**Kick-off: heavy-lift drone for fire and rescue**

Regional fire and rescue services are about to tender jointly for a battery-powered heavy-lift multirotor drone. It carries rescue equipment, hose lines and supplies to places that vehicles can't reach. We plan for 150 aircraft a year. The bid should sit in the middle of the market: price counts, but so do reliability and repair at the station.

**What it carries.** 25 kg, hung under the centre. The services' load modules are up to 220 mm long, 300 mm wide and 450 mm high. They fix with four M6 screws, 130 mm apart fore and aft and 196 mm across, and take 12 V at up to 5 A through a four-pole GX12 plug. The modules must clear the ground.

**Flight**
- At least 5 minutes of hover with the full load.
- Total lift of at least 1.8 times the loaded weight, for gusts.
- After one motor, propeller or speed controller fails, it must still land under control with its load.
- Supply of 51.8 V nominal, to suit the chargers already in the vehicles.
- It works in steady rain.

**Ground**
- It takes off from a pad 2.7 m square, with everything that turns inside the pad.
- Without its load it stows in a vehicle bay 1.1 m by 1.1 m and 0.9 m high.
- Ready to fly but unloaded, it weighs no more than 45 kg, so that two people can carry it.
- Crews make it ready, stow it and change batteries by hand, in gloves, without tools.
- It survives a loaded touchdown at 1.5 m/s without lasting damage.

**Safety.** Someone beside the aircraft, and the pilot from afar, can each cut all propulsion power without relying on software.

**Repair.** A station workshop replaces a damaged propeller, arm or landing gear with ordinary hand tools.

Processes and suppliers are open.

The designer's answer:

## What the load asks of the rotors

I budget 34.3 kg ready to fly. Adding up the pieces in the metals chosen below gives nearer 39 kg before leads, so I size for 64 kg loaded, or 628 N. Lift of 1.8 times that is 1,130 N.

Four large rotors would be simplest, but one dead motor then brings the aircraft down. Eight rotors in a flat ring survive it. At 1.08 m each, though, they need more than 3.1 m across, and the pad is 2.7 m. So I put two rotors on each of four arms, one above and one below, turning opposite ways. The axes stand 1,273 mm apart in a square, which leaves 193 mm between neighbouring discs and 2,353 mm over all. The price is that the lower rotor works in the upper one's wash.

After the loss to that wash, full thrust is about 134 kgf in all: 1,315 N, or 2.1 times the weight. For strength I round a rotor's share up to 170 N. Hover takes about 4.2 N m a motor, against 4.5 N m rated and 9 N m peak. Direct drive at 100 rpm per volt needs no reducer.

## Energy, and two ways to lose a pack

Loaded hover draws 190 A at 62 kg and about 200 A at 64 kg. Two 14 Ah packs in parallel hold 28 Ah, which is 8.4 minutes, or nearly 7 if a fifth is kept back. Each pack gives 280 A continuously, but its main switch is rated at 200 A, so one alone has nothing to spare in the hover and the aircraft must land at once. Full thrust draws about 710 A for a few seconds, against 2 × 420 A.

Each pack's plus lead passes its own solid-state main switch. The stop button has two contacts, one for each switch, in series with a relay in the radio. Either opens both switches by wire.

## Stowing arms that are longer than the body

From hinge face to cap, an arm with its pod is 594 mm long. The hinges lie 606 mm apart fore and aft and 449 mm across. Folded level, two arms can't share a long side, and the ends are too short for one each. The load module already demands tall legs, so the arms fold down into that height. With the tube axis 660 mm up and the pin 33.5 mm under it, a hanging pod clears the floor by 32 mm. The blades fold back along the arms, and the whole measures about 970 × 830 × 774 mm.

## A hinge that flight closes

The pin lies under the tube, so thrust presses the hinge faces together at the top. A pod's 340 N at 530 mm makes 180 N m. Over the 57.5 mm from pin to upper edge, that is 3.1 kN on an 8 mm steel pin, or 31 MPa in double shear.

Besides its own preload of 0.8 kN, the latch therefore carries only the arm's weight on the ground and its jolt at touchdown: 22 N m × 7.5 g over 70 mm, or about 2.4 kN. A threaded collar would take several turns in gloves and wouldn't show when it is half done. I use a lever and link whose knee goes 2.4 mm past dead centre, with an eccentric pivot to take up wear. A detent pin on a lanyard is the second lock, and it enters only when the knee is past centre.

## Arms and body

The arm tubes are 40 × 2 mm in 7075. At the root clamp the moment is 340 N × 633 mm = 215 N m, which gives 100 MPa. A 30 mm tube of the same wall would be 2.5 times less stiff. Carbon tube would be lighter. Aluminium can be riveted, pinched and drilled without crushing or splitting, and I accept the extra mass.

The body is two 3 mm 7075 plates, 50 mm apart. Each arm lies in a bed and cap with two rings 65 mm apart, joined by webs. Tongues on the bed stand in notches of the cap, so the moment reaches the plates as a pull and a push: 229 N m over 53 mm is 4.3 kN, or 1.1 kN for each of four M4 screws.

## Blades that fold and still hold

A blade of about 0.17 kg, centred 0.23 m out, pulls 5.2 kN at 3,500 rpm. It swings on an 8 mm shoulder screw held at both ends, by hub and hub plate. Bending gives about 440 MPa there, hence class 12.9. The eye is moulded round a flanged aluminium bush that spreads the load. Disc springs hold the blade by friction, and rotation pulls it straight.

## Legs high enough for the module

The box for the packs ends 542 mm above the ground and the spacers under it 539 mm, so a 450 mm module clears the ground by about 90 mm. The cross braces leave 258 mm between them for its length. Legs and skids are 20 × 2 mm tube in 7075. I estimate 7.5 g at 1.5 m/s, or 1.18 kN a leg. The leg leans 20 degrees, so 0.40 kN acts across it, 0.42 m below the brace: 169 N m and 365 MPa, against a yield near 500 MPa.

## Making 150 a year

Plates, walls and box panels are routed from sheet. Walls locate by tabs in slots, with reliefs that let the cutter out. Clamps, hinges, pods and hubs are milled, because castings wouldn't repay their tools. Pins and inserts are turned, and tubes sawn and drilled. The canopy and the hood under it are vacuum formed in ASA, which asks for draft and rounded edges. The 2,400 blades a year do pay for moulds, in PPS with 40% glass. Pod caps, feet and grommets are moulded too. Motors, controllers, packs, switches and avionics are bought.

## Leads across a moving joint

Four power leads and two signal leads run through each arm. They cross the hinge 25.5 mm above the pin, so folding draws about 40 mm (25.5 × π/2). A heat-set coil in the outer tube pays it out, and a rubber grommet in the inner tube's mouth keeps the pull off the plugs.

The flight controller rides on gel mounts: four of 0.3 N/mm under 95 g swing at 18 Hz, below the rotors' 30 to 63 Hz.

## Building and repairing it

The landing gear comes first. The lower plate follows with clamps, switches, board and box, then the arms, walls, upper plate, deck, hood and canopy. Propellers and packs go on last.

A propeller comes off with four screws. The landing gear comes off with four M8 screws, reached through plugged holes once the satellite receiver, which overhangs the canopy's edge, and the canopy are off. An arm needs hood, deck and upper plate removed as well, which is slow. The gear is bonded, so a bent leg means a new frame.

## Check against the brief

The model doesn't yet have four changes called for below: the hinge dampers, the module's thumb screws, the stop button's rod and the separate stop link. It still has the button under the body and the relay in the radio.

- **25 kg load and its interfaces:** interfaces met, strength to be drop tested. At 7.5 g the load pulls 0.46 kN on each M6 screw, 77 mm from the screw that holds the rail to its post: 35 N m, or 246 MPa in the rail beside the hole, against a yield near 275. Screw heads stand 2.2 mm proud of the box floor and would hold a flat module off it, so a 3 mm spacer is glued round each of the module's four screw holes. The M6 pattern is 130 × 196 mm, and the socket is fed at 12 V, 5 A.
- **Module space:** met, with 258 mm between the braces for 220, 456 mm between the rungs for 300 and 539 mm of height for 450. A module covers nearly all of the box's vents, so the packs' heat is to be tested.
- **Hover of 5 minutes:** about 7 by calculation; to be tested.
- **Lift of 1.8 times:** 2.1 by calculation; to be tested on a thrust stand.
- **One motor lost:** to be tested. The partner must lift 16 kgf and can give about 21, but at some 6.9 N m, above its rating, so the descent must be short.
- **51.8 V supply:** met in voltage, 14 cells × 3.7 V. Whether the vehicles' chargers fit the packs' blade plug isn't shown: the services must tell us their plug, and if it differs an adapter lead is needed.
- **Rain:** to be tested. A gasketed hood closes the hatch, but the walls are only fitted and the box floor is vented. If water reaches the board, the walls' joints must be sealed and the board coated.
- **Pad of 2.7 m:** met, 2.35 m square.
- **Stowed size:** met as drawn, about 970 × 830 × 774 mm in a bay of 1,100 × 1,100 × 900 mm; to be checked again with the stop's rod folded.
- **45 kg:** to be weighed. The estimate is 39 kg plus leads, dampers and the stop's rod. It is over my own budget.
- **Gloves, no tools:** missed for stowing, because a folding arm can strike the crew. Arms, blades and batteries need no tools; a module's M6 screws do, unless they have thumb heads. Four such screws therefore come with each aircraft. Their heads lie within the module's outline, so room for gloved fingers is to be checked on the services' modules, and whether the screws stay tight in flight when set by hand is to be tested. The two-finger hook, pin rings and door screws are to be tried in gloves. The arm has no damper and must be lowered by hand. If it slips, it can strike hands or shins, so each hinge must get a damper before release. What torque it needs against the arm's 22 N m, and where it fits beside pin and latch, has to be worked out.
- **Touchdown at 1.5 m/s:** to be drop tested. The 365 MPa supposes 7.5 g and four legs landing together. The legs' real give, and a landing on one skid or corner, have to be worked out first; if either passes yield, the legs need a thicker wall.
- **Power cut without software:** missed beside the aircraft while the rotors turn, and missed from afar. The button cuts both packs by wire, but it sits under the body, behind a gap of 193 mm between the discs, and a 300 mm wide module leaves only some 65 mm below it. Nothing on the aircraft reaches past the discs, so before release the button must go on the end of a stiff rod that stands out between them and folds away for stowing. The rod has to reach about 1 m from the body's side (1,176 − 168 mm), and its joint, lock and stiffness in the rotors' wash have to be worked out. From afar the relay's contacts are wired too, but the radio that works them has firmware of its own. Before release that relay must give way to one on a separate stop link that works without software, whose range and false trips are to be tested. Its receiver, aerial and supply have still to be chosen.
- **Station repair:** met, slowly for an arm.
- **Mid-market price:** not costed; parts and hours must be priced at 150 a year before we bid.

The thinnest margins are hover torque, 4.2 of 4.5 N m before the mass of leads, dampers and the stop's rod is added, to be worked out again once the aircraft is weighed, and the moulded blade root, which needs a spin test.

design.py (build123d, millimetres) builds the pieces and their assembly, and ends with product, the parts list, where each made piece names the folder of its shop programs. Its other words: bodies: what moves as one, the first standing still; joins: how the copies of a body hold; joints: a tree, each at 0 in the pose drawn; stops: copies that meet at the end of a range; loops: pins that close a linkage; cables: drawn only; order: each copy with the way it comes from, and how far; show: about six seconds of the product at work; carries: the load of its use; yearly: how many are made in a year; spec: the ratings, loads, sizes and flows of such a product; drives: what moves each axis; tools: tool points with their payload; balances: it walks, flies, swims or balances. Part 1 of 4:

FILE: design.py
"""Coaxial eight-rotor lifting drone: four arms that fold down, eight motors, folding propellers, tall skids."""

from functools import cache
from math import acos, atan2, cos, degrees, dist, radians, sin, sqrt, tan

from build123d import *


# Lay-out: x forward along the skids, y to the left, z up
WHEELBASE = 1800
ARM_Z = 660
ARM_ANGLE = 51  # to the skids
ARM_REACH = 530  # hinge face to rotor axis
MOTOR_XY = WHEELBASE / 2 / sqrt(2)
ARM_COS, ARM_SIN = cos(radians(ARM_ANGLE)), sin(radians(ARM_ANGLE))
HINGE_RUN = MOTOR_XY * (ARM_COS + ARM_SIN) - ARM_REACH  # centre to hinge face, along the arm
# Each corner: its sides in x and y, the sense of its upper rotor (1 anticlockwise from above), the angles of both rotors
CORNERS = {
    "front right": (1, -1, 1, 40, 41),
    "front left": (1, 1, -1, -30, -27),
    "rear left": (-1, 1, 1, 46, 42),
    "rear right": (-1, -1, -1, -47, -48),
}

# Threads: pitch, clearance hole
PITCH = {3: 0.5, 4: 0.7, 5: 0.8, 6: 1, 8: 1.25}
CLEAR = {3: 3.4, 4: 4.5, 5: 5.5, 6: 6.6, 8: 9}
RIVET_HOLE = 4.1
SLIT = 1.5  # of every split clamp
LEAD_IN = 0.5
EDGE_BREAK = 0.3  # routed aluminium plates: outline, hatch, vents and cable slots on both faces, tab slots on the outer one
SLIP = 0.2  # play of a bonded tube in its socket, for the epoxy and the raw tube's scatter

PLATE_X, PLATE_Y, PLATE_T, PLATE_R = 266, 168, 3, 6  # half sizes
PLATE_CORNER = HINGE_RUN - 101
BODY_GAP = 50
FLOOR_Z, ROOF_Z = ARM_Z - BODY_GAP / 2, ARM_Z + BODY_GAP / 2  # inner faces of the plates
BELLY_Z, TOP_Z = FLOOR_Z - PLATE_T, ROOF_Z + PLATE_T
WALL_T, WALL_INSET = 3, 3
SIDE_WALL_L, END_WALL_L = 420, 240
SIDE_CROSSES, END_CROSSES = 7, 4
GROOVE_W, GROOVE_D, GROOVE_MARGIN = 3, 1.2, 4
TAB_L, TAB_PLAY, TAB_CHAMFER, TAB_RELIEF = 24, 0.1, 1, 1.6
END_RELIEF = 0.4  # beyond its last tab a wall leaves the plates free to follow the root clamps
SIDE_TABS, END_TABS = (-180, -90, 0, 90, 180), (-80, 0, 80)
POST_D, POST_THREAD = 8, 12
POSTS = [(sx * x, sy * y) for x, y in ((248, 45), (50, 150)) for sx in (1, -1) for sy in (1, -1)]
HATCH_X, HATCH_Y, HATCH_R = 244, 204, 24
KEY_HOLE, LAMP_LEAD_AT = 8, (204, 0)  # plugged holes over the legs' screws, and one for the status lamp's lead
BOX_KEY_HOLE = 5  # over the box's screws, inside the gasket
CLAMP_W, CLAMP_T, CLAMP_BOLTS, CLAMP_GAP = 62, 16, 51, 1
CLAMP_HEAD, CLAMP_HEAD_Z, CLAMP_BOLT_THREAD = 8, 20, 11  # a cap closes on its tube by two sunk bolts in each ring
CLAMP_SCREWS, CLAMP_THREAD = 35, 8.5  # each half is held to its plate by four screws of class 10.9, set to 3.4 N m
ROOT_CLAMPS = (-111, -176)  # a root clamp's two rings, along the arm from the hinge face
CLAMP_X, CLAMP_SPAN = sum(ROOT_CLAMPS) / 2, ROOT_CLAMPS[0] - ROOT_CLAMPS[1]
CLAMP_RINGS = [x - CLAMP_X for x in ROOT_CLAMPS]
# Webs join the rings, and tongues on the bed's webs stand in notches of the cap's: they lead the arm's moment into both plates
CLAMP_WEB, CLAMP_WINDOW, CLAMP_R = 4, 42, 6.5
TONGUE_L, TONGUE_H, TONGUE_R, TONGUE_PLAY = 14, 6, 1, 0.1

# Canopy: rows of height, half length, half width and corner, at the centres of its rounded edges
CANOPY_Z, CANOPY_T, CANOPY_R = 685, 2, 8
CANOPY_ROWS = [(-10, 264.5, 167, 262.5), (20, 263, 165.5, 261), (48, 200, 132, 202), (63, 108, 88, 124)]
SHOULDER_ROWS = [(14, 40, 206, 165.3), (39, 76, 184, 164), (51, 104, 163, 116)]  # height, from and to in x, half width
WELL_ROWS = [(33, 148, 88, 134), (93, 158, 98, 144)]
WELL_R, WELL_RIM = 6, 5
WELL_Z = CANOPY_Z + WELL_ROWS[0][0] - WELL_R - CANOPY_T  # underside of the well's flange
WELL_OPENING, WELL_CORNER = (126, 76, 118), 12
WINDOW_W, WINDOW_Z, WINDOW_X, WINDOW_R = 56, (27.5, 50), 163, 9  # in the well's front wall
PANEL_T = 2
WELL_SCREWS = [(sx * 138, sy * 42) for sx in (1, -1) for sy in (1, -1)]
# The well's floor is the top of a hood that seals the hatch; rain leaves the well by the window and runs off the upper plate
HOOD_L, HOOD_W, HOOD_R, HOOD_EDGE, HOOD_DRAFT, HOOD_FLANGE = 300, 240, 26, 2, 5, 10  # at the foot of its wall
HOOD_SCREWS = [(sx * 60, sy * 108) for sx in (1, -1) for sy in (1, -1)]  # they press its long sides on the gasket
GASKET_W, GASKET_T, GASKET_SQUEEZE = 7, 6, 2
HOOD_Z = TOP_Z + GASKET_T - GASKET_SQUEEZE
BRACKET_X, BRACKET_W, BRACKET_H, BRACKET_FOOT, BRACKET_R = 166, 64, 48, 24, 2
BRACKET_SCREWS = [(15, 22), (15, -22)]
STATUS_Z, PANEL_HOLE, PANEL_DEPTH = 35, 16.2, 26  # the status lamp, and the arming button too
BUTTON_AT = (-236, 0)  # under the tail
STOP_AT = (0, 140)  # the stop button, under the left side

BOX_L, BOX_W, BOX_H, BOX_FLOOR_T = 300, 212, 90, 3
BOX_Z = BELLY_Z - BOX_H
BAR, RAIL_H = 12, 12
BOX_POST_X, BOX_POST_Y = BOX_L / 2 - PANEL_T - BAR / 2, BOX_W / 2 - PANEL_T - BAR / 2
BOX_POST_H = BOX_H - BOX_FLOOR_T - RAIL_H
BOX_POST_Z = BELLY_Z - BOX_POST_H / 2
BOX_POSTS = [(sx * BOX_POST_X, sy * BOX_POST_Y) for sx in (1, -1) for sy in (1, -1)]
SIDE_SCREWS, END_SCREWS = (-20, 20), (-14, 14)  # from a post's middle
PAYLOAD_X, FLOOR_SCREWS = (-65, 65), (-100, 0, 100)
MODULE_SPACER = (6.4, 14, 3)  # bore, outside, height; it keeps a flat module clear of the floor's screw heads
FLOOR_VENTS, FLOOR_VENT = (5, 52), (160, 30)  # count and pitch, size; they cool the packs
# A pack slides between rail, divider, floor and pad with under 1 of play, and its plug finds a funnel
PACK_L, PACK_W, PACK_H, PACK_R, PACK_NOSE = 288, 89, 84, 4, 3
PACK_Y, PACK_Z = (BOX_POST_Y - BAR / 2 + WALL_T / 2) / 2, BOX_Z + BOX_FLOOR_T + PACK_H / 2
HANDLE_POCKET, HANDLE_BAR = (22, 56, 52), (6, 10)  # in the end behind the door
DIVIDER_L, DIVIDER_TABS, DIVIDER_TAB_L, DIVIDER_WINDOWS, DIVIDER_WINDOW = 294, (-134, 134), 14, (3, 92), (78, 55, 12)
SOCKET_L, SOCKET_W, SOCKET_H, SOCKET_Y, SOCKET_SCREWS = 34, 34, 44, 70, 30
SOCKET_X = -BOX_L / 2 + PANEL_T + SOCKET_L  # its mouth, on which the pack seats
PACK_PLUG, PLUG_PLAY, FUNNEL = (11.5, 26, 32), 0.25, 2
LEAD_GAP, LEAD_BACK = 12, 18  # between a socket's two leads, and behind its mouth
PAD_L, PAD_W, PAD_T, PAD_X = 250, 12, 2.5, 20  # a hard strip over each pack
DOOR_PAD, DOOR_PAD_T, DOOR_PAD_Y = (14, 64, 3), 6, 82  # foam, squeezed by 2: it holds the pack in its socket
DOOR_HOLE, DOOR_COLLAR, DOOR_THREAD = 8, (11, 5), 6  # for two captive screws
GROMMETS = [(SOCKET_X - LEAD_BACK, sy * SOCKET_Y) for sy in (1, -1)]
GROMMET_HOLE, GROMMET_WAY = 30, 24
AERIALS = [(-240, sy * 90) for sy in (1, -1)]

# Electronics
BOARD_L, BOARD_W, BOARD_R, BOARD_T, BOARD_LIFT = 140, 136, 4, 2, 6
BOARD_Z = FLOOR_Z + BOARD_LIFT
BOARD_SCREWS = [(sx * 63, sy * 61) for sx in (1, -1) for sy in (1, -1)]
OUTLET_X, OUTLET_YS, OUTLET_POLES, OUTLET_HOLE = 52, (13, 39), 10.9, 3.8  # XT90
POLE_X, TERMINAL_Y, SWITCH_Y = 20, 56, 89  # on the board plus lies ahead and minus behind; a switch takes its current in behind
TERMINAL_W, TERMINAL_H, TERMINAL_THREAD = 16, 14, 10
TERMINAL_PINS, TERMINAL_PITCH, TERMINAL_PIN, TERMINAL_HOLE = 6, 2.54, 1.13, 1.5  # the corners of square pins bite into the plating
TERMINALS = [(sx * POLE_X, sy * TERMINAL_Y) for sx in (1, -1) for sy in (1, -1)]
POLE_Z = BOARD_Z + BOARD_T + TERMINAL_H
POLE_H, POLE_RISE = POLE_Z - FLOOR_Z, 3  # a switch's poles hold lug and bus bar clear of its metal case
SWITCH, SWITCHES = (76, 36, POLE_H - POLE_RISE), [(0, sy * SWITCH_Y) for sy in (1, -1)]
BUS_W, BUS_T = 16, 2
LUG_L, LUG_W, LUG_T, LUG_D = 30, 14, 3, 10
FEED_X, FEED_YS = 24, (-26, 0, 26)  # fused outlets for both regulators and the payload converter
SENSE_AT, FEED_POLES, FEED_HOLE = (-24, 0), 3.96, 1.7  # JST VH
DECK_L, DECK_W, DECK_R, DECK_T, DECK_LIFT = 236, 196, 22, 3, 40  # its first mode lies above the blades' 127 Hz at top speed
DECK_Z = FLOOR_Z + DECK_LIFT
DECK_POSTS = [(sx * 104, sy * 88) for sx in (1, -1) for sy in (1, -1)]
DECK_SLOTS = [(0, sy * 36, 150, 14) for sy in (1, -1)]
DAMPER_D, DAMPER_H, DAMPER_THREAD = 9, 10, 3.5  # on gel the controller swings at 18 Hz, well under the rotors' 30 to 63
DAMPERS = [(sx * 29, sy * 17) for sx in (1, -1) for sy in (1, -1)]
CONTROLLER, CONTROLLER_PORTS = (72, 46, 16), 9
# Cased units on the deck: place, size
UNITS = {
    "Radio": ((-44, 76), (72, 36, 22)),
    "Bus hub": ((44, 76), (64, 36, 14)),
    "Payload converter": ((0, -76), (56, 36, 18)),
}
REGULATORS, REGULATOR = [(-62, -76), (62, -76)], (44, 32, 13)
UNIT_SCREWS = 28
PAYLOAD_SOCKET, PAYLOAD_SOCKET_D = (-195, 0), 12
OUTLET, PLUG_L, FEED_PLUG = (27, 20.8, 10.6), 18, (8, 8, 12)

TUBE_D, TUBE_WALL = 40, 2
INSERT_L, INSERT_BORE, INSERT_PLAY = 60, 32, 0.3
SEAT_WEB = 4  # between a tube's end and the hinge face
PIN_HOLE_X = SEAT_WEB + INSERT_L / 2
INNER_L = -ROOT_CLAMPS[1] + INSERT_L / 2 - SEAT_WEB
OUTER_L = ARM_REACH + INSERT_L / 2 - SEAT_WEB
MAST_X = -76
SLEEVE_D, SLEEVE_FLAT, SLEEVE_WAY, SLEEVE_FILLET = 48, 23.5, 34, 4.5
SLEEVE_BORE = TUBE_D + 0.3  # takes drawn tube at either limit; it is bonded with epoxy and riveted, and pinched once that has set
ROOT_L, LEAF_L = 60, 70
RIB_W = 14.2
FORK_EAR, FORK_PLAY, FORK_L = 10, 0.1, 26
FORK_W = RIB_W + 2 * FORK_PLAY + 2 * FORK_EAR
PIN_D, PIN_Z, KNUCKLE_R, BUSH_D = 8, -33.5, 8, 10
HEEL = 14  # the folded arm rests on a flat that reaches so far from the pin
PIN_PLAY, PIN_HEAD, PIN_HEAD_T, PIN_GROOVE, PIN_TIP = 0.04, 12, 2, (6, 0.75), 2.5
PINCH_L, PINCH_Z, PINCH_FOOT = 16, -28.5, -34
ROOT_PINCH_X, LEAF_PINCH_X = -50, 60
SLIT_SAW, SLIT_SAW_Z, SLIT_RUN = 50, -43, 4
# The latch is a lever and a link that go past dead centre
LEVER_AT, LINK_AT, KNEE_AT = (-6, 39), (45, 34), (92, 27)  # the knee lies 2.4 past dead centre
LEVER_L, LINK_L = dist(LEVER_AT, KNEE_AT), dist(LINK_AT, KNEE_AT)
LEVER_SLOPE = atan2(LEVER_AT[1] - KNEE_AT[1], KNEE_AT[0] - LEVER_AT[0])
LINK_SLOPE = atan2(LINK_AT[1] - KNEE_AT[1], KNEE_AT[0] - LINK_AT[0])
DOWEL, DOWEL_RUN = 5, 5.1  # for the spring pins, and the link's eyes on them
# The lever turns on an eccentric pin, which takes up all play and is set until the lever shuts with some 25 N (0.8 kN in the link)
CAM_HEAD, CAM_D, CAM_TIP, CAM_THROW, CAM_SLOT = 7.5, 6, 4.5, 0.7, (1, 1.5)
CAM_AT, CAM_LOCK_L = (LEVER_AT[0], LEVER_AT[1] - CAM_THROW), 5
RIB_BACK = ((-22, SLEEVE_D / 2), (-12, 45))  # foot and top of the face that the eccentric's set screw enters
CAM_LOCK_WAY = Vector(RIB_BACK[0][1] - RIB_BACK[1][1], 0, RIB_BACK[1][0] - RIB_BACK[0][0]).normalized()
CAM_AXIS = Vector(CAM_AT[0], 0, CAM_AT[1])
CAM_LOCK_WALL = (Vector(RIB_BACK[0][0], 0, RIB_BACK[0][1]) - CAM_AXIS).dot(CAM_LOCK_WAY)
LEVER_W, LEVER_EYE, LEVER_R, LEVER_TAIL, LEVER_FORK, LEVER_SLOT = 22, 6, 5, 19, 81, 16
LEVER_LIFT, LEVER_HOOK, LEVER_BLEND = (10, 15.5, 2.5), 22, 6.5  # a level hook for two fingers, 18 over the tube: run, rise and radius, then length
LEVER_RELIEF = (14.5, 1.5, 20)  # clears the root's fillets when the arm hangs: place, depth, radius
# A detent pin through lever and leaf is the second lock: it goes in only when the knee is past centre
LOCK_RUN, LOCK_HOLE, LOCK_PULL = 38, 5.1, 30  # along the lever, the hole behind which its ball catches, and how far it is drawn
LOCK_WAY = 6.2  # in the leaf: the pin passes at any setting of the eccentric, and lets the knee rise by 1.7 at most
LOCK_AT = (LEVER_AT[0] + LOCK_RUN * cos(LEVER_SLOPE), LEVER_AT[1] - LOCK_RUN * sin(LEVER_SLOPE))
EAR_TOP = 39.5
LINK_T, LINK_R, LINK_PLAY = 6, 4.5, 0.2
MAST_D, MAST_BORE, MAST_L, MAST_THREAD, MAST_FOOT = 8, 4, 79, 15, 21
MAST_LEAD_HOLE = 5
RING_D, RING_W, RING_BOSS = 46, 14, 31
GPS_D, GPS_H = 52, 14

# Pods, along x from the rotor axis
POD_FROM, POD_TO, POD_H, POD_W, POD_WALL, POD_CORNER = -42, 44, 107, 46, 3, 5
POD_BULGE, POD_BLEND = 26, 4
POD_RIB, POD_RIB_TO, POD_RELIEF = 30.5, 30, (-24, 12, 23)
POD_BOLTS, POD_BOLT_Z, POD_BOLT_SEAT = (-33, 21), 25.5, 18.5
POD_VENTS, POD_VENT = [(x, sz * 38) for x in (-14, 14) for sz in (1, -1)], (18, 4.5)
POD_PIN_SEAT, POD_HEAD, POD_THREAD = 25.5, 8, 14
SEAT_THREAD, CAP_THREAD = 9, 7.5
SEAT_Z, SEAT_T, SEAT_BAR = 54, 5, (12, 10)
SEAT_SCREWS = (POD_FROM + SEAT_BAR[0] / 2, POD_TO - SEAT_BAR[0] / 2)
SEAT_SCREW_Z = SEAT_Z - SEAT_BAR[1] / 2
LEDGE_L, LEDGE_W, LEDGE_PLAY = 8, 3, 0.1  # a seat lies on two ledges of each cheek, which fit between its bars
CAP_ROWS = [(0, POD_W, POD_H), (8, POD_W - 0.6, POD_H - 0.6), (20, POD_W - 5, 78)]  # depth, width, height
CAP_T, CAP_R, CAP_NOTCH, CAP_DRAFT = 2, 5, 8, 2
CAP_FILLET, CAP_ROOT = CAP_T / 2, CAP_T / 4  # where its walls meet, with one wall more outside, and at the roots of the screws' bosses
LAMP_Z, LAMP_LENS, LAMP_BODY = 31, (26, 5), (30, 8, 4)
SADDLES, SADDLE_T, SADDLE_W, SADDLE_H, SADDLE_BOLTS = (-165, -94), 8, 59, 23.5, 50
ESC_FROM, ESC_TO, ESC_W, ESC_H, ESC_EAR = -182, -56, 42, 26, 3
# Leads between a speed controller and its pod: diameter, and (y, z) of each
PACK_LEAD, POWER_LEAD, PHASE_LEAD, SIGNAL_LEAD, THIN_LEAD = 10, 5, 4, 3, 2.5
POWER_AT, PHASE_AT, SIGNAL_AT, LAMP_AT = [(14, 38), (-14, 38)], [(y, 38.5) for y in (-7.2, 0, 7.2)], (0, 33), [(7.2, 33), (-7.2, 33)]
COMB_T, COMB_SQUEEZE, COMB_SLIT = 8, 0.2, 1.5  # the grommet that grips them
TUBE_POWER, TUBE_SIGNAL = 4.5, 11  # where the leads lie in a tube's mouth, off its axis
BULLET_D, BULLET_L, BULLET_SLEEVE = 5.5, 8, (7, 10)

# Motors, from the mounting face
MOTOR_D, MOTOR_H, MOTOR_BAND = 106, 48, (13, 39)
MOTOR_PCD, MOTOR_PILOT, MOTOR_THREAD = 44, (32, 3), 8
STATOR_D, STATOR_Z, STATOR_SLOTS, POLES = 96, (17, 35), 36, 42
SHAFT_D, SPIGOT_H, PROP_PCD = 15, 4, 30
BEARING_D, BEARING_W, BEARING_ZS = 28, 7, (2, 30)  # 6902

PIVOT_R, PIVOT_D, PIVOT_L, PIVOT_HEAD, EYE_GAP = 38, 8, 30, (12, 4.5), 0.5  # the head's flat lies against the hub's foot
# A blade pulls 5.2 kN at 3500 rpm, and its root bears twice that: the eye is moulded round a flanged bush, which spreads the pin's load
EYE_R, EYE_T, EYE_BULGE, NECK_L = 18, 12.5, 1, 20
EYE_BUSH_D, EYE_BUSH_R, EYE_FLANGE = 12, 0.4, (28, 4.5)
# Two disc springs in series, pressed half flat, set a blade's friction: 300 N, give or take a quarter at the stack's limits
WASHER_T, SHIM_T, DISC, DISC_PRESSED = 1.6, 0.5, (16, 8.2, 0.6, 1.05), 0.225  # DIN 2093: outside, bore, thickness, free height
HUB_W, HUB_EAR_Z, HUB_GAP, HUB_PLATE_T = 30, 12, 12, 7
HUB_BORE, PIVOT_HOLE = SHAFT_D + 0.05, PIVOT_D + 0.05
HUB_BLOCK, HUB_FOOT_L = 2 * (PIVOT_R - EYE_R - EYE_GAP), 2 * PIVOT_R - PIVOT_HEAD[0] - 0.3
BLADE_Z = HUB_EAR_Z + WASHER_T + EYE_T / 2
DISC_Z = BLADE_Z + EYE_T / 2 + SHIM_T + DISC[3] - DISC_PRESSED  # where the two springs meet
HUB_H = DISC_Z + DISC[3] - DISC_PRESSED
HUB_FOOT = HUB_H + HUB_PLATE_T - PIVOT_L  # a pivot's shoulder ends flush with the hub plate, and its nut seats there
HUB_T = HUB_EAR_Z - HUB_FOOT
# Blade sections: distance from the pivot, leading and trailing edge, pitch angle, thickness
BLADE_ROWS = [
    (46, 21, -23, 10, 8),
    (80, 28, -37, 16, 4.8),
    (120, 33, -46, 16, 4.4),
    (170, 33, -44, 13, 4.4),
    (230, 31, -39, 10.5, 4.4),
    (290, 28.5, -34, 8.5, 4.4),
    (350, 25, -29.5, 7, 4.2),
    (410, 20, -25.5, 6, 3.8),
    (460, 12, -22.5, 5, 3),
    (502, -1, -20, 4.5, 2),
]
NOSE_T, TAIL_T, BLADE_CONE = 1.6, 1, 1
CORE_SKIN, CORE_W, CORE_PITCH, CORE_SLOTS, CORE_FROM, CORE_TO = 3.2, 2.9, 6.6, 5, 18, 72  # narrow slots under the neck keep it free of voids

LEG_X, LEG_LEAN, LEG_D, GEAR_WALL = 137, 20, 20, 2
TRACK, SKID_L, SKID_Z, STAY_D = 744, 636, 18, 16
LEG_RUN = (BELLY_Z - SKID_Z) / cos(radians(LEG_LEAN))  # skid axis to the lower plate
LEG_TOP_Y = TRACK / 2 - LEG_RUN * sin(radians(LEG_LEAN))
RUNG_AT, BRACE_AT, COLLAR_AT = 398, 431, 284  # up the leg
TEE_WALL, TEE_L, TEE_BOSS, TEE_RIVET, TEE_FILLET = 3, 30, 29, 17, 4.5
TEE_SEAT, SLANT_SEAT, SLANT_SHIFT = 14, 19, 6
TEE_LUG, TEE_LUG_W, TEE_SCREW = 21.5, 13, 17.5
LEG_SOCKET_L, LEG_SOCKET_HEAD, LEG_SOCKET_RIVET, LEG_SCREW_SHIFT = 52, 20, 38, 3
LEG_L = LEG_RUN - TEE_SEAT - LEG_SOCKET_HEAD
RUNG_L = 2 * (LEG_X - TEE_SEAT)
BRACE_L = TRACK - 2 * BRACE_AT * sin(radians(LEG_LEAN)) - 2 * SLANT_SEAT
COLLAR_W = 12
FOOT_D, FOOT_L, FOOT_END, FOOT_WAIST, FOOT_HOLE, FOOT_GRIP = 2 * SKID_Z, 58, 4, 30, 12, 1
FOOT_GROOVES = ((13, 20), (33, 42))

ON_FLOOR = (Align.CENTER, Align.CENTER, Align.MIN)
HANGING = (Align.CENTER, Align.CENTER, Align.MAX)


def arm_frame(sx, sy):
    """Origin on the tube's axis in the hinge face, x outward."""
    return Location((sx * MOTOR_XY, sy * MOTOR_XY, ARM_Z), (0, 0, degrees(atan2(sy * ARM_SIN, sx * ARM_COS)))) * Pos(-ARM_REACH, 0, 0)


def under_arms(x, ys):
    """Plan points at x along each arm and ys across it."""
    return [tuple((arm_frame(*corner[:2]) * Pos(x, y, 0)).position)[:2] for corner in CORNERS.values() for y in ys]


def eight_sides(x, y, corner):
    """The body's outline: half length, half width, and corners square to the arms."""
    end, side = (x, (corner - x * ARM_COS) / ARM_SIN), ((corner - y * ARM_SIN) / ARM_COS, y)
    half = [end, side, (-side[0], side[1]), (-end[0], end[1])]
    return half + [(-u, -v) for u, v in half]


def square_of(pcd):
    """Four holes on a circle, at 45 degrees."""
    return [(sx * pcd / sqrt(8), sy * pcd / sqrt(8)) for sx in (1, -1) for sy in (1, -1)]


def side_plane(y):
    """Sketches in x and z; it extrudes toward -y."""
    return Plane.XZ.offset(-y)


CLAMP_SCREW_HOLES = [p for x in ROOT_CLAMPS for p in under_arms(x, (CLAMP_SCREWS / 2, -CLAMP_SCREWS / 2))]
CLAMP_CROWN_HOLES = under_arms(ROOT_CLAMPS[1], (0,))
LEG_SCREWS = [(sx * LEG_X, sy * (LEG_TOP_Y + LEG_SCREW_SHIFT)) for sx in (1, -1) for sy in (1, -1)]
SIDE_WALL_Y, END_WALL_X = PLATE_Y - WALL_INSET - WALL_T / 2, PLATE_X - WALL_INSET - WALL_T / 2
SWITCH_HOLES = [(x + s * UNIT_SCREWS / 2, y) for x, y in SWITCHES for s in (1, -1)]
UNIT_HOLES = [(x + s * UNIT_SCREWS / 2, y) for x, y in [at for at, _ in UNITS.values()] + REGULATORS for s in (1, -1)]


# ---- Body


def tab_slot(tab):
    return tab + WALL_T + 4 * TAB_PLAY, WALL_T + 2 * TAB_PLAY


def plate_sketch(holes):
    """What both plates share: outline, slots for the walls, holes for clamps and posts."""
    with BuildSketch() as plate:
        Polygon(*eight_sides(PLATE_X, PLATE_Y, PLATE_CORNER), align=None)
        fillet(plate.vertices(), PLATE_R)
        slot = tab_slot(TAB_L)
        with Locations([(x, sy * SIDE_WALL_Y) for x in SIDE_TABS for sy in (1, -1)]):
            SlotOverall(*slot, mode=Mode.SUBTRACT)
        with Locations([(sx * END_WALL_X, y) for y in END_TABS for sx in (1, -1)]):
            SlotOverall(*slot, rotation=90, mode=Mode.SUBTRACT)
        for d, points in [(CLEAR[4], CLAMP_SCREW_HOLES + CLAMP_CROWN_HOLES + POSTS), *holes]:
            with Locations(points):
                Circle(d / 2, mode=Mode.SUBTRACT)
    return plate.sketch


def make_lower_plate():
    holes = [(CLEAR[4], BOX_POSTS + DECK_POSTS), (CLEAR[3], BOARD_SCREWS + SWITCH_HOLES), (CLEAR[8], LEG_SCREWS), (CLEAR[6], AERIALS)]
    holes += [(GROMMET_HOLE, GROMMETS), (PAYLOAD_SOCKET_D + 0.2, [PAYLOAD_SOCKET]), (PANEL_HOLE, [BUTTON_AT, STOP_AT])]
    with BuildPart() as plate:
        extrude(plate_sketch(holes), PLATE_T, dir=(0, 0, 1))
        with BuildSketch():
            with Locations([(x, 0) for x in DIVIDER_TABS]):
                SlotOverall(*tab_slot(DIVIDER_TAB_L))
        extrude(amount=PLATE_T, mode=Mode.SUBTRACT)
    return plate.part


def make_upper_plate():
    holes = [(CLEAR[4], WELL_SCREWS + HOOD_SCREWS), (CLEAR[3], [(BRACKET_X + x, y) for x, y in BRACKET_SCREWS]), (KEY_HOLE, LEG_SCREWS + [LAMP_LEAD_AT]), (BOX_KEY_HOLE, BOX_POSTS)]
    with BuildPart() as plate:
        extrude(plate_sketch(holes), PLATE_T, dir=(0, 0, 1))
        with BuildSketch():
            RectangleRounded(HATCH_X, HATCH_Y, HATCH_R)
        extrude(amount=PLATE_T, mode=Mode.SUBTRACT)
    return plate.part


def lattice(length, crosses):
    """The ends of each groove of a wall's lattice."""
    step, high = (length - 2 * GROOVE_MARGIN) / crosses, BODY_GAP / 2 - GROOVE_MARGIN
    xs = [GROOVE_MARGIN - length / 2 + k * step for k in range(crosses + 1)]
    return [[(x, way * high * (-1) ** k) for k, x in enumerate(xs)] for way in (1, -1)]


def tabbed(length, height, tabs, tab):
    """A panel that stands between two plates, with chamfered tabs into both."""
    with BuildSketch() as outline:
        with Locations([(x, 0) for x in tabs]):
            Rectangle(tab, height + 2 * PLATE_T)
        chamfer(outline.vertices(), TAB_CHAMFER)
        Rectangle(2 * max(tabs), height)
        Rectangle(length, height - 2 * END_RELIEF)
        # Reliefs let the cutter out beside each tab
        with Locations([(x + sx * (tab / 2 + TAB_RELIEF), sy * height / 2) for x in tabs for sx in (1, -1) for sy in (1, -1)]):
            Circle(TAB_RELIEF, mode=Mode.SUBTRACT)
    return outline.sketch


def wall(length, tabs, crosses):
    """Outer face on z = 0."""
    with BuildPart() as panel:
        extrude(tabbed(length, BODY_GAP, tabs, TAB_L), WALL_T, dir=(0, 0, -1))
        for line in lattice(length, crosses):
            for a, b in zip(line, line[1:]):
                with BuildSketch():
                    SlotCenterPoint(((a[0] + b[0]) / 2, 0), b, GROOVE_W)
                extrude(amount=-GROOVE_D, mode=Mode.SUBTRACT)
    return panel.part


def make_side_wall():
    return wall(SIDE_WALL_L, SIDE_TABS, SIDE_CROSSES)


def make_end_wall():
    return wall(END_WALL_L, END_TABS, END_CROSSES)


def make_post():
    with BuildPart() as post:
        Cylinder(POST_D / 2, BODY_GAP, align=ON_FLOOR)
        chamfer(post.edges().filter_by(GeomType.CIRCLE), 0.3)
        with Locations(Pos(0, 0, BODY_GAP), Rot(180, 0, 0)):
            add(tapped_hole(4, POST_THREAD), mode=Mode.SUBTRACT)
    return post.part


@cache
def tapped_hole(d, depth):
    """A blind thread from z = 0 downward, its core drilled three pitches deeper."""
    core = (d - PITCH[d]) / 2
    floor = depth + 3 * PITCH[d]
    with BuildPart() as hole:
        with BuildSketch(Plane.XZ):
            Polygon((0, 0), (0, -floor - core * tan(radians(20))), (core, -floor), (core, -depth), (d / 2, -depth), (d / 2, 0), align=None)
        revolve(axis=Axis.Z)
    return hole.part


@cache
def lead_in(d):
    """The chamfer at the mouth of a bore that runs from z = 0 downward."""
    with BuildPart() as cone:
        Cone(d / 2 - LEAD_IN, d / 2 + LEAD_IN, 2 * LEAD_IN, align=HANGING)
    return cone.part


def both_ends(middle, length):
    """The two mouths of a bore along the z of this place."""
    return [middle * turn * Pos(0, 0, length / 2) for turn in (Rot(), Rot(180, 0, 0))]


def half_clamp(width, height, thick, bolts=()):
    """Half of a split block round an arm tube, which lies along x; bolts: their distance and size."""
    with BuildPart() as half:
        with BuildSketch(Plane.YZ):
            with Locations((0, (height + CLAMP_GAP / 2) / 2)):
                Rectangle(width, height - CLAMP_GAP / 2)
            Circle(TUBE_D / 2, mode=Mode.SUBTRACT)
        extrude(amount=thick / 2, both=True)
        if bolts:
            with GridLocations(0, bolts[0], 1, 2):
                Cylinder(CLEAR[bolts[1]] / 2, height, align=ON_FLOOR, mode=Mode.SUBTRACT)
    return half.part


def on_rings(apart, z):
    """A pair of points on each ring of a root clamp."""
    return [(x, s * apart / 2, z) for x in CLAMP_RINGS for s in (1, -1)]


def root_half():
    """Two half rings, and a web on each side of the tube between them."""
    with BuildPart() as half:
        add(half_clamp(CLAMP_W, BODY_GAP / 2, CLAMP_SPAN + CLAMP_T))
        with BuildSketch():
            with GridLocations(0, CLAMP_WINDOW + CLAMP_WEB, 1, 3):
                RectangleRounded(CLAMP_SPAN - CLAMP_T, CLAMP_WINDOW, CLAMP_R)
        extrude(amount=BODY_GAP / 2, mode=Mode.SUBTRACT)
        with Locations([(x, 0) for x in CLAMP_RINGS]):
            Cylinder(4 / 2, BODY_GAP / 2, align=ON_FLOOR, mode=Mode.SUBTRACT)  # M4, for the screw that locates the tube
        with Locations(on_rings(CLAMP_SCREWS, BODY_GAP / 2)):
            add(tapped_hole(4, CLAMP_THREAD), mode=Mode.SUBTRACT)
    return half.part


def make_root_clamp():
    """The bed on the lower plate."""
    with BuildPart() as bed:
        add(root_half())
        with Locations([(0, s * (CLAMP_WINDOW + CLAMP_WEB) / 2, CLAMP_GAP / 2) for s in (1, -1)]):
            Box(TONGUE_L, CLAMP_WEB, TONGUE_H, align=HANGING)
        fillet(bed.edges().filter_by(Axis.Y).filter_by_position(Axis.X, -TONGUE_L, TONGUE_L).group_by(Axis.Z)[-1], TONGUE_R)
        chamfer(bed.edges().filter_by(Axis.Y).group_by(Axis.Z)[0], LEAD_IN)
        with Locations([Pos(at) * Rot(180, 0, 0) for at in on_rings(CLAMP_BOLTS, CLAMP_GAP / 2)]):
            add(tapped_hole(4, CLAMP_BOLT_THREAD), mode=Mode.SUBTRACT)
    return bed.part


def make_root_cap():
    with BuildPart() as cap:
        add(root_half())
        with BuildSketch(Plane.XZ):
            RectangleRounded(TONGUE_L + TONGUE_PLAY, 2 * TONGUE_H + CLAMP_GAP, TONGUE_R)
        extrude(amount=CLAMP_W / 2, both=True, mode=Mode.SUBTRACT)
        with Locations(on_rings(CLAMP_BOLTS, BODY_GAP / 2)):
            CounterBoreHole(CLEAR[4] / 2, CLAMP_HEAD / 2, BODY_GAP / 2 - CLAMP_HEAD_Z)
    return cap.part


# ---- Canopy


def faceted(rows, radius):
    """Flat facets through outlines at given heights, all edges rounded."""
    with BuildPart() as core:
        for z, points in rows:
            with BuildSketch(Plane.XY.offset(z)):
                Polygon(*points, align=None)
        loft(ruled=True)
        offset(amount=radius, kind=Kind.ARC)
    return core.part


@cache
def canopy_form(depth):
    """The solid under the canopy's skin, at that depth below its outside."""
    dome = [(z, eight_sides(*sizes)) for z, *sizes in CANOPY_ROWS]
    shoulders = [(z, [(x1, y), (x0, y), (x0, -y), (x1, -y)]) for z, x0, x1, y in SHOULDER_ROWS]
    well = [(z, eight_sides(*sizes)) for z, *sizes in WELL_ROWS]
    with BuildPart() as form:
        add(faceted(dome, CANOPY_R - depth))
        add(faceted(shoulders, CANOPY_R - depth))
        add(faceted(well, WELL_R + depth), mode=Mode.SUBTRACT)
        fillet(form.edges(Select.NEW), WELL_RIM - depth)
    return form.part


def make_canopy():
    flange = WELL_Z - CANOPY_Z
    with BuildPart() as canopy:
        add(canopy_form(0))
        add(canopy_form(CANOPY_T), mode=Mode.SUBTRACT)
        split(bisect_by=Plane.XY, keep=Keep.TOP)
        with BuildSketch(Plane.XY.offset(flange)) as opening:
            Polygon(*eight_sides(*WELL_OPENING), align=None)
            fillet(opening.vertices(), WELL_CORNER)
            with Locations(WELL_SCREWS):
                Circle(CLEAR[5] / 2)
        extrude(amount=2 * CANOPY_T, both=True, mode=Mode.SUBTRACT)
        with BuildSketch(Plane.XY.offset(WINDOW_Z[0])):
            with Locations((WINDOW_X, 0)):
                RectangleRounded(4 * WINDOW_R, WINDOW_W, WINDOW_R, align=(Align.MAX, Align.CENTER))
        extrude(amount=WINDOW_Z[1] - WINDOW_Z[0], mode=Mode.SUBTRACT)
    return canopy.part


def round_hood(out):
    """Length, width and corner of an outline that lies so far outside the foot of the hood's wall."""
    return HOOD_L + 2 * out, HOOD_W + 2 * out, HOOD_R + out


GASKET_EDGES = [round_hood(out) for out in (HOOD_FLANGE - 1, HOOD_FLANGE - 1 - GASKET_W)]


def make_canopy_gasket():
    with BuildPart() as gasket:
        with BuildSketch():
            RectangleRounded(*GASKET_EDGES[0])
            RectangleRounded(*GASKET_EDGES[1], mode=Mode.SUBTRACT)
        extrude(amount=GASKET_T)
    return gasket.part


@cache
def hood_form(depth):
    """The solid under the hood's skin, at that depth below its outside; the flange's underside lies on z = 0."""
    with BuildPart() as form:
        with BuildSketch(Plane.XY.offset(PANEL_T - depth)):
            RectangleRounded(*round_hood(-depth))
        extrude(amount=WELL_Z - HOOD_Z - PANEL_T, taper=HOOD_DRAFT)
        fillet(form.edges().group_by(Axis.Z)[-1], HOOD_EDGE + PANEL_T - depth)
        with BuildSketch(Plane.XY.offset(PANEL_T - depth)):
            RectangleRounded(*round_hood(HOOD_FLANGE))
        extrude(amount=-2 * PANEL_T)
        fillet(form.faces().filter_by(Axis.Z).sort_by(Axis.Z)[1].inner_wires()[0].edges(), HOOD_EDGE + depth)
    return form.part


def make_well_floor():
    with BuildPart() as hood:
        add(hood_form(0))
        add(hood_form(PANEL_T), mode=Mode.SUBTRACT)
        with Locations(WELL_SCREWS + HOOD_SCREWS):
            Cylinder(CLEAR[5] / 2, WELL_Z - HOOD_Z, align=ON_FLOOR, mode=Mode.SUBTRACT)
    return hood.part


def make_lamp_bracket():
    with BuildPart() as bracket:
        with BuildSketch(Plane.XZ) as section:
            Polygon((0, 0), (BRACKET_FOOT, 0), (BRACKET_FOOT, PANEL_T), (PANEL_T, PANEL_T), (PANEL_T, BRACKET_H), (0, BRACKET_H), align=None)
            fillet(section.vertices().sort_by_distance((PANEL_T, PANEL_T))[0], BRACKET_R)
            fillet(section.vertices().sort_by_distance((0, 0))[0], BRACKET_R + PANEL_T)
        extrude(amount=BRACKET_W / 2, both=True)
        with Locations(BRACKET_SCREWS):
            Cylinder(CLEAR[3] / 2, 2 * PANEL_T, mode=Mode.SUBTRACT)
        with Locations(Plane.YZ * Pos(0, STATUS_Z)):
            Cylinder(PANEL_HOLE / 2, 2 * PANEL_T, mode=Mode.SUBTRACT)
    return bracket.part


def make_deck():
    with BuildPart() as deck:
        with BuildSketch():
            RectangleRounded(DECK_L, DECK_W, DECK_R)
            for x, y, length, width in DECK_SLOTS:
                with Locations((x, y)):
                    SlotOverall(length, width, mode=Mode.SUBTRACT)
            for d, points in ((CLEAR[4], DECK_POSTS), (CLEAR[3], DAMPERS + UNIT_HOLES)):
                with Locations(points):
                    Circle(d / 2, mode=Mode.SUBTRACT)
        extrude(amount=DECK_T)
    return deck.part


def make_distribution_board():
    with BuildPart() as board:
        with BuildSketch():
            RectangleRounded(BOARD_L, BOARD_W, BOARD_R)
            with Locations(BOARD_SCREWS):
                Circle(3.2 / 2, mode=Mode.SUBTRACT)
            with Locations(TERMINALS):
                with GridLocations(TERMINAL_PITCH, TERMINAL_PITCH, TERMINAL_PINS, TERMINAL_PINS):
                    Circle(TERMINAL_HOLE / 2, mode=Mode.SUBTRACT)
            with Locations([(0, sy * y) for y in OUTLET_YS for sy in (1, -1)]):
                with GridLocations(2 * OUTLET_X, OUTLET_POLES, 2, 2):
                    Circle(OUTLET_HOLE / 2, mode=Mode.SUBTRACT)
            with Locations([(FEED_X, y) for y in FEED_YS] + [SENSE_AT]):
                with GridLocations(FEED_POLES, 0, 2, 1):
                    Circle(FEED_HOLE / 2, mode=Mode.SUBTRACT)
        extrude(amount=BOARD_T)
    return board.part


def make_bus_bar():
    """From a main switch to the board."""
    with BuildPart() as bar:
        with BuildSketch():
            SlotCenterToCenter(SWITCH_Y - TERMINAL_Y, BUS_W, rotation=90)
            with GridLocations(0, SWITCH_Y - TERMINAL_Y, 1, 2):
                Circle(CLEAR[6] / 2, mode=Mode.SUBTRACT)
        extrude(amount=BUS_T)
    return bar.part


# ---- Box


def flat_panel(length, width, thick, holes):
    with BuildPart() as panel:
        with BuildSketch():
            Rectangle(length, width)
            for d, points in holes:
                with Locations(points):
                    Circle(d / 2, mode=Mode.SUBTRACT)
        extrude(amount=thick)
    return panel.part


BOX_WALL_H = BOX_H - BOX_FLOOR_T
BOX_WALL_Z = BELLY_Z - BOX_WALL_H / 2
END_HOLES = [(s * BOX_POST_Y, BOX_POST_Z - BOX_WALL_Z + z) for s in (1, -1) for z in END_SCREWS]
DOOR_HOLES = [(s * BOX_POST_Y, BOX_POST_Z - BOX_WALL_Z) for s in (1, -1)]


def make_box_side():
    holes = [(s * BOX_POST_X, BOX_POST_Z - BOX_WALL_Z + z) for s in (1, -1) for z in SIDE_SCREWS]
    return flat_panel(BOX_L, BOX_WALL_H, PANEL_T, [(CLEAR[3], holes)])


def make_box_end():
    sockets = [(s * SOCKET_Y, PACK_Z - BOX_WALL_Z + t * SOCKET_SCREWS / 2) for s in (1, -1) for t in (1, -1)]
    return flat_panel(BOX_W - 2 * PANEL_T - 2 * TAB_PLAY, BOX_WALL_H, PANEL_T, [(CLEAR[3], END_HOLES + sockets)])


def make_box_door():
    return flat_panel(BOX_W - 2 * PANEL_T - 2 * TAB_PLAY, BOX_WALL_H, PANEL_T, [(DOOR_HOLE, DOOR_HOLES)])


def make_box_floor():
    along = lambda xs: [(x, s * BOX_POST_Y) for x in xs for s in (1, -1)]
    with BuildPart() as floor:
        add(flat_panel(BOX_L, BOX_W, BOX_FLOOR_T, [(CLEAR[4], BOX_POSTS + along(FLOOR_SCREWS)), (CLEAR[6], along(PAYLOAD_X))]))
        with BuildSketch():
            with GridLocations(FLOOR_VENTS[1], 0, FLOOR_VENTS[0], 1):
                SlotOverall(*FLOOR_VENT, rotation=90)
            with Locations([(x, 0) for x in DIVIDER_TABS]):
                SlotOverall(*tab_slot(DIVIDER_TAB_L))
        extrude(amount=BOX_FLOOR_T, mode=Mode.SUBTRACT)
    return floor.part


def make_pack_divider():
    with BuildPart() as divider:
        extrude(tabbed(DIVIDER_L, BOX_WALL_H, DIVIDER_TABS, DIVIDER_TAB_L), WALL_T, dir=(0, 0, 1))
        with BuildSketch():
            with GridLocations(DIVIDER_WINDOWS[1], 0, DIVIDER_WINDOWS[0], 1):
                RectangleRounded(*DIVIDER_WINDOW)
        extrude(amount=WALL_T, mode=Mode.SUBTRACT)
    return divider.part


def make_box_post():
    with BuildPart() as post:
        Box(BAR, BAR, BOX_POST_H)
        with Locations(Pos(0, 0, BOX_POST_H / 2), Rot(180, 0, 0) * Pos(0, 0, BOX_POST_H / 2)):
            add(tapped_hole(4, POST_THREAD), mode=Mode.SUBTRACT)
        with Locations([Plane.XZ * Pos(0, z) for z in SIDE_SCREWS] + [Plane.YZ * Pos(0, z) for z in END_SCREWS]):
            Cylinder(3 / 2, BAR, mode=Mode.SUBTRACT)  # M3
        with Locations(Plane.YZ):
            Cylinder(5 / 2, BAR, mode=Mode.SUBTRACT)  # M5, for the door
    return post.part


def make_payload_rail():
    holes = [(CLEAR[4], [(BOX_POST_X, 0), (-BOX_POST_X, 0)]), (4, [(x, 0) for x in FLOOR_SCREWS]), (6, [(x, 0) for x in PAYLOAD_X])]
    return flat_panel(BOX_L - 2 * PANEL_T, BAR, RAIL_H, holes)


def make_pack_pad():
    with BuildPart() as pad:
        with BuildSketch():
            SlotOverall(PAD_L, PAD_W)
        extrude(amount=PAD_T)
    return pad.part


def make_door_pad():
    with BuildPart() as pad:
        with BuildSketch():
            RectangleRounded(*DOOR_PAD)
        extrude(amount=DOOR_PAD_T)
    return pad.part


# ---- Arms


def tube(d, wall, length, holes=()):
    """Along x from 0; each hole (x, direction, diameter) goes through one wall."""
    with BuildPart() as piece:
        with BuildSketch(Plane.YZ):
            Circle(d / 2)
            Circle(d / 2 - wall, mode=Mode.SUBTRACT)
        extrude(amount=length)
        for x, way, size in holes:
            with Locations(Plane((x, 0, 0), z_dir=way)):
                Cylinder(size / 2, d, align=ON_FLOOR, mode=Mode.SUBTRACT)
    return piece.part


LEFT, RIGHT, UP, DOWN = (0, 1, 0), (0, -1, 0), (0, 0, 1), (0, 0, -1)
INNER_HOLES = [(INSERT_L / 2, way, RIVET_HOLE) for way in (UP, DOWN)] + [(INNER_L - INSERT_L / 2, way, RIVET_HOLE) for way in (LEFT, RIGHT)]
MAST_TUBE_HOLES = INNER_HOLES + [(INNER_L + SEAT_WEB + MAST_X, UP, MAST_LEAD_HOLE)]  # on the side that flight compresses
OUTER_HOLES = [(x, way, RIVET_HOLE) for x in (INSERT_L / 2, OUTER_L - INSERT_L / 2) for way in (LEFT, RIGHT)]
INSERT_HOLES = [(INSERT_L / 2, way, RIVET_HOLE) for way in (LEFT, RIGHT)]
INSERT_D = TUBE_D - 2 * TUBE_WALL - INSERT_PLAY


def make_inner_tube():
    return tube(TUBE_D, TUBE_WALL, INNER_L, INNER_HOLES)


def make_mast_tube():
    return tube(TUBE_D, TUBE_WALL, INNER_L, MAST_TUBE_HOLES)


def make_outer_tube():
    return tube(TUBE_D, TUBE_WALL, OUTER_L, OUTER_HOLES)


def make_tube_insert():
    with BuildPart() as insert:
        add(tube(INSERT_D, (INSERT_D - INSERT_BORE) / 2, INSERT_L, INSERT_HOLES))
        ends = insert.edges().filter_by(GeomType.CIRCLE).group_by(Axis.X)
        chamfer(ends[0] + ends[-1], LEAD_IN)
    return insert.part


def tube_grommet_sketch():
    """An inner tube's mouth in y and z, with a hole for each lead and a slit to lay it in by."""
    power = [(sy * TUBE_POWER, sz * TUBE_POWER, 90 - 90 * sz) for sy in (1, -1) for sz in (1, -1)]
    with BuildSketch() as plug:
        Circle(INSERT_BORE / 2 + COMB_SQUEEZE)
        for d, holes in ((POWER_LEAD, power), (SIGNAL_LEAD, [(TUBE_SIGNAL, 0, -90), (-TUBE_SIGNAL, 0, 90), (0, TUBE_SIGNAL, 0)])):
            with Locations([Pos(y, z) * Rot(0, 0, way) for y, z, way in holes]):
                Circle(d / 2, mode=Mode.SUBTRACT)
                Rectangle(COMB_SLIT, INSERT_BORE, align=(Align.CENTER, Align.MIN), mode=Mode.SUBTRACT)
    return plug.sketch


def make_tube_grommet():
    """It grips the leads, so that folding doesn't pull on their plugs."""
    with BuildPart() as plug:
        extrude(tube_grommet_sketch(), COMB_T, dir=(0, 0, 1))
    return plug.part


def sleeve_section(top, foot_w, foot):
    """A hinge half seen along the tube: the sleeve with two flats, a rib up to top and one down to foot."""
    with BuildSketch(Plane.YZ) as section:
        Circle(SLEEVE_D / 2)
        Rectangle(2 * SLEEVE_FLAT, SLEEVE_D, mode=Mode.INTERSECT)
        if top:
            Rectangle(RIB_W, top, align=(Align.CENTER, Align.MIN))
        Rectangle(foot_w, -foot, align=(Align.CENTER, Align.MAX))
        roots = [v for v in section.vertices() if abs(v.X**2 + v.Y**2 - SLEEVE_D**2 / 4) < 0.01 and 1 < abs(v.X) < SLEEVE_FLAT - 1]
        fillet(roots, SLEEVE_FILLET)
    return section.sketch


def side_outline(corners):
    """A hinge half seen from the side, from corners (x, z, radius)."""
    with BuildSketch(Plane.XZ) as outline:
        Polygon(*[corner[:2] for corner in corners], align=None)
        for x, z, radius in corners:
            if radius:
                fillet(outline.vertices().sort_by_distance((x, z))[0], radius)
    return outline.sketch


def pinch_lug(x):
    """Corners of the lug under a sleeve, toward +x."""
    low, half = -SLEEVE_D / 2, PINCH_L / 2
    return [(x - half - 2, low, SLEEVE_FILLET), (x - half + 2, PINCH_FOOT, 4), (x + half - 2, PINCH_FOOT, 4), (x + half + 2, low, 0)]

def socket_cuts(way, length, pinch):
    """What a sleeve loses for its tube: bore, cable way, slit, pinch screw and rivets. way: 1 for the leaf, -1 for the root."""
    with BuildPart() as cuts:
        with BuildSketch(Plane.XY):
            r = SLEEVE_BORE / 2
            points = [(0, 0), (length, 0), (length, r + LEAD_IN), (length - LEAD_IN, r), (SEAT_WEB, r), (SEAT_WEB, SLEEVE_WAY / 2), (1, SLEEVE_WAY / 2), (0, SLEEVE_WAY / 2 + 1)]
            Polygon(*[(way * x, y) for x, y in points][::way], align=None)
        revolve(axis=Axis.X)
        with BuildSketch(Plane.XZ):
            SlotCenterPoint((way * length, SLIT_SAW_Z), (pinch - way * SLIT_RUN, SLIT_SAW_Z), SLIT_SAW)
        extrude(amount=SLIT / 2, both=True)
        with Locations(Plane.XZ * Pos(way * PIN_HOLE_X, 0)):
            Cylinder(RIVET_HOLE / 2, SLEEVE_D)
        with Locations(Plane.XZ * Pos(pinch, PINCH_Z)):
            Cylinder(4 / 2, RIB_W, align=ON_FLOOR)  # M4
            Cylinder(CLEAR[4] / 2, RIB_W, align=HANGING)
    return cuts.part


def make_hinge_root():
    r, foot, top = SLEEVE_D / 2, PIN_Z - KNUCKLE_R, RIB_BACK[1][1]
    lug = [(2 * ROOT_PINCH_X - x, z, radius) for x, z, radius in pinch_lug(ROOT_PINCH_X)][::-1]
    heel = [(-FORK_L + 2, -r, SLEEVE_FILLET), (-2 * KNUCKLE_R, PIN_Z - HEEL, 4), (-KNUCKLE_R, PIN_Z - HEEL, 0), (-2.5, foot, SLEEVE_FILLET)]
    outline = [*lug, *heel, (0, foot, 0), (0, top, LEVER_EYE), (*RIB_BACK[1], LEVER_EYE), (*RIB_BACK[0], SLEEVE_FILLET), (-ROOT_L, r, 0)]
    with BuildPart() as root:
        extrude(sleeve_section(top, FORK_W, PIN_Z - HEEL), FORK_L, dir=(-1, 0, 0))
        extrude(sleeve_section(0, RIB_W, PINCH_FOOT), ROOT_L, dir=(-1, 0, 0))
        extrude(side_outline(outline), r, both=True, mode=Mode.INTERSECT)
        with Locations(Plane.XZ * Pos(0, PIN_Z)):
            Cylinder(KNUCKLE_R, FORK_W)
            Cylinder(BUSH_D / 2, FORK_W, mode=Mode.SUBTRACT)
        with Locations(both_ends(Plane.XZ.location * Pos(0, PIN_Z), FORK_W)):
            add(lead_in(BUSH_D), mode=Mode.SUBTRACT)
        # The fork's slot; its floor is the stop of the folded arm
        with BuildSketch(Plane.YZ.offset(-KNUCKLE_R - FORK_PLAY)) as slot:
            with Locations((0, -r + 2)):
                Rectangle(RIB_W + 2 * FORK_PLAY, r + HEEL, align=(Align.CENTER, Align.MAX))
            fillet(slot.vertices().group_by(Axis.Y)[-1], 3.2)
        extrude(amount=3 * KNUCKLE_R, mode=Mode.SUBTRACT)
        with Locations(Plane.XZ * Pos(CAM_AT)):
            Cylinder(CAM_D / 2, RIB_W, mode=Mode.SUBTRACT)
        with Locations(Plane(CAM_AXIS, z_dir=CAM_LOCK_WAY)):
            Cylinder(4 / 2, 2 * LEVER_EYE, align=ON_FLOOR, mode=Mode.SUBTRACT)  # M4
        add(socket_cuts(-1, ROOT_L, ROOT_PINCH_X), mode=Mode.SUBTRACT)
    return root.part


def make_hinge_leaf():
    r, foot, top, x = SLEEVE_D / 2, PIN_Z - KNUCKLE_R, EAR_TOP, LINK_AT[0]
    ears = [(x + 11, r, SLEEVE_FILLET), (x + 4, top, 4.5), (LOCK_AT[0] - 4, top, 4.5), (LOCK_AT[0] - 15, r, SLEEVE_FILLET)]
    outline = [(0, foot, 0), (HEEL, foot, 0), (2 * HEEL, -r, SLEEVE_FILLET), *pinch_lug(LEAF_PINCH_X), (LEAF_L, r, 0), *ears, (0, r, 0)]
    with BuildPart() as leaf:
        extrude(sleeve_section(top, RIB_W, foot), LEAF_L, dir=(1, 0, 0))
        extrude(side_outline(outline), r, both=True, mode=Mode.INTERSECT)
        with Locations(Plane.XZ * Pos(0, PIN_Z)):
            Cylinder(KNUCKLE_R, RIB_W)
            Cylinder(PIN_D / 2, RIB_W, mode=Mode.SUBTRACT)
        with Locations(Plane((0, RIB_W / 2, PIN_Z), z_dir=LEFT)):
            add(lead_in(PIN_D), mode=Mode.SUBTRACT)
        with Locations((x, 0, r)):
            Box(LEAF_L, LINK_T + LINK_PLAY, r, align=ON_FLOOR, mode=Mode.SUBTRACT)
        with Locations(Plane.XZ * Pos(LINK_AT)):
            Cylinder(DOWEL / 2, RIB_W, mode=Mode.SUBTRACT)
        with Locations(Plane.XZ * Pos(LOCK_AT)):
            Cylinder(LOCK_WAY / 2, RIB_W, mode=Mode.SUBTRACT)
        add(socket_cuts(1, LEAF_L, LEAF_PINCH_X), mode=Mode.SUBTRACT)
    return leaf.part


PIN_GRIP = FORK_W + FORK_PLAY
PIN_L = PIN_GRIP + PIN_GROOVE[1] + PIN_TIP


def pin_outline():
    """Radius and height, from the tip to the head, which bears on z = 0."""
    r, groove, head = (PIN_D - PIN_PLAY) / 2, PIN_GROOVE[0] / 2, PIN_HEAD / 2
    return [(r - LEAD_IN, -PIN_L), (r, -PIN_L + LEAD_IN), (r, -PIN_L + PIN_TIP), (groove, -PIN_L + PIN_TIP), (groove, -PIN_GRIP), (r, -PIN_GRIP), (r, 0), (head, 0), (head, PIN_HEAD_T - LEAD_IN), (head - LEAD_IN, PIN_HEAD_T)]


def make_hinge_pin():
    with BuildPart() as pin:
        with BuildSketch(Plane.XZ):
            Polygon((0, -PIN_L), *pin_outline(), (0, PIN_HEAD_T), align=None)
        revolve(axis=Axis.Z)
    return pin.part


def make_latch_pin():
    """Head and tip carry the lever; the middle lies off centre, toward -x, in the hinge root."""
    end = (LEVER_W - RIB_W) / 2
    with BuildPart() as pin:
        with Locations((0, 0, LEVER_W / 2)):
            Cylinder((CAM_HEAD - PIN_PLAY) / 2, end, align=HANGING)
            Box(CAM_HEAD, *CAM_SLOT, align=HANGING, mode=Mode.SUBTRACT)
        with Locations((-CAM_THROW, 0)):
            Cylinder((CAM_D - PIN_PLAY) / 2, RIB_W)
        with Locations((0, 0, -LEVER_W / 2)):
            Cylinder((CAM_TIP - PIN_PLAY) / 2, end, align=ON_FLOOR)
        chamfer(pin.edges().group_by(Axis.Z)[0], LEAD_IN)
    return pin.part


# The lever's tail rests on the tube when the knee is past centre
TAIL_AT = (LEVER_L + LEVER_TAIL, (TUBE_D / 2 + LEVER_R - LEVER_AT[1] + (LEVER_L + LEVER_TAIL) * sin(LEVER_SLOPE)) / cos(LEVER_SLOPE))


def belt(circles):
    """The outline drawn taut round a row of circles (x, z, radius)."""
    with BuildSketch() as outline:
        for (x0, z0, r0), (x1, z1, r1) in zip(circles, circles[1:]):
            way, spread = atan2(z1 - z0, x1 - x0), acos((r0 - r1) / dist((x0, z0), (x1, z1)))
            touch = lambda x, z, r, side: (x + r * cos(way + side * spread), z + r * sin(way + side * spread))
            Polygon(touch(x0, z0, r0, -1), touch(x1, z1, r1, -1), touch(x1, z1, r1, 1), touch(x0, z0, r0, 1), align=None)
        for x, z, r in circles:
            with Locations((x, z)):
                Circle(r)
    return outline.sketch


def past_tail(run, rise):
    """A point of the lever that lies so far outward and up from its tail when it is shut."""
    return TAIL_AT[0] + run * cos(LEVER_SLOPE) - rise * sin(LEVER_SLOPE), TAIL_AT[1] + run * sin(LEVER_SLOPE) + rise * cos(LEVER_SLOPE)


def make_latch_lever():
    (run, rise, r), (at, depth, sweep) = LEVER_LIFT, LEVER_RELIEF
    with BuildPart() as lever:
        with BuildSketch(Plane.XZ) as outline:
            add(belt([(0, 0, LEVER_EYE), (LEVER_L, 0, LEVER_R), (*TAIL_AT, LEVER_R), (*past_tail(run, rise), r), (*past_tail(run + LEVER_HOOK, rise), r)]))
            fillet([outline.vertices().sort_by_distance(corner)[0] for corner in (past_tail(-r, LEVER_R), past_tail(run + r, rise - r))], LEVER_BLEND)
            with Locations((at, depth - LEVER_EYE - sweep)):
                Circle(sweep, mode=Mode.SUBTRACT)
            with Locations((LOCK_RUN, 0)):
                Circle(LOCK_HOLE / 2, mode=Mode.SUBTRACT)
        extrude(amount=LEVER_W / 2, both=True)
        with Locations(Plane.XZ):
            Cylinder(CAM_TIP / 2, LEVER_W, align=ON_FLOOR, mode=Mode.SUBTRACT)
            Cylinder(CAM_HEAD / 2, LEVER_W, align=HANGING, mode=Mode.SUBTRACT)
        with Locations(Plane.XZ * Pos(LEVER_L, 0)):
            Cylinder(DOWEL / 2, LEVER_W, mode=Mode.SUBTRACT)
        with BuildSketch():
            RectangleRounded(2 * LEVER_FORK, RIB_W + 2 * LINK_PLAY, 3.2)
            SlotOverall(2 * (LEVER_L + LEVER_SLOT), LINK_T + LINK_PLAY)
        extrude(amount=2 * LEVER_EYE, both=True, mode=Mode.SUBTRACT)
    return lever.part


def make_latch_link():
    with BuildPart() as link:
        with BuildSketch(Plane.XZ):
            SlotCenterPoint((LINK_L / 2, 0), (LINK_L, 0), 2 * LINK_R)
            with Locations((0, 0), (LINK_L, 0)):
                Circle(DOWEL_RUN / 2, mode=Mode.SUBTRACT)
        extrude(amount=LINK_T / 2, both=True)
    return link.part
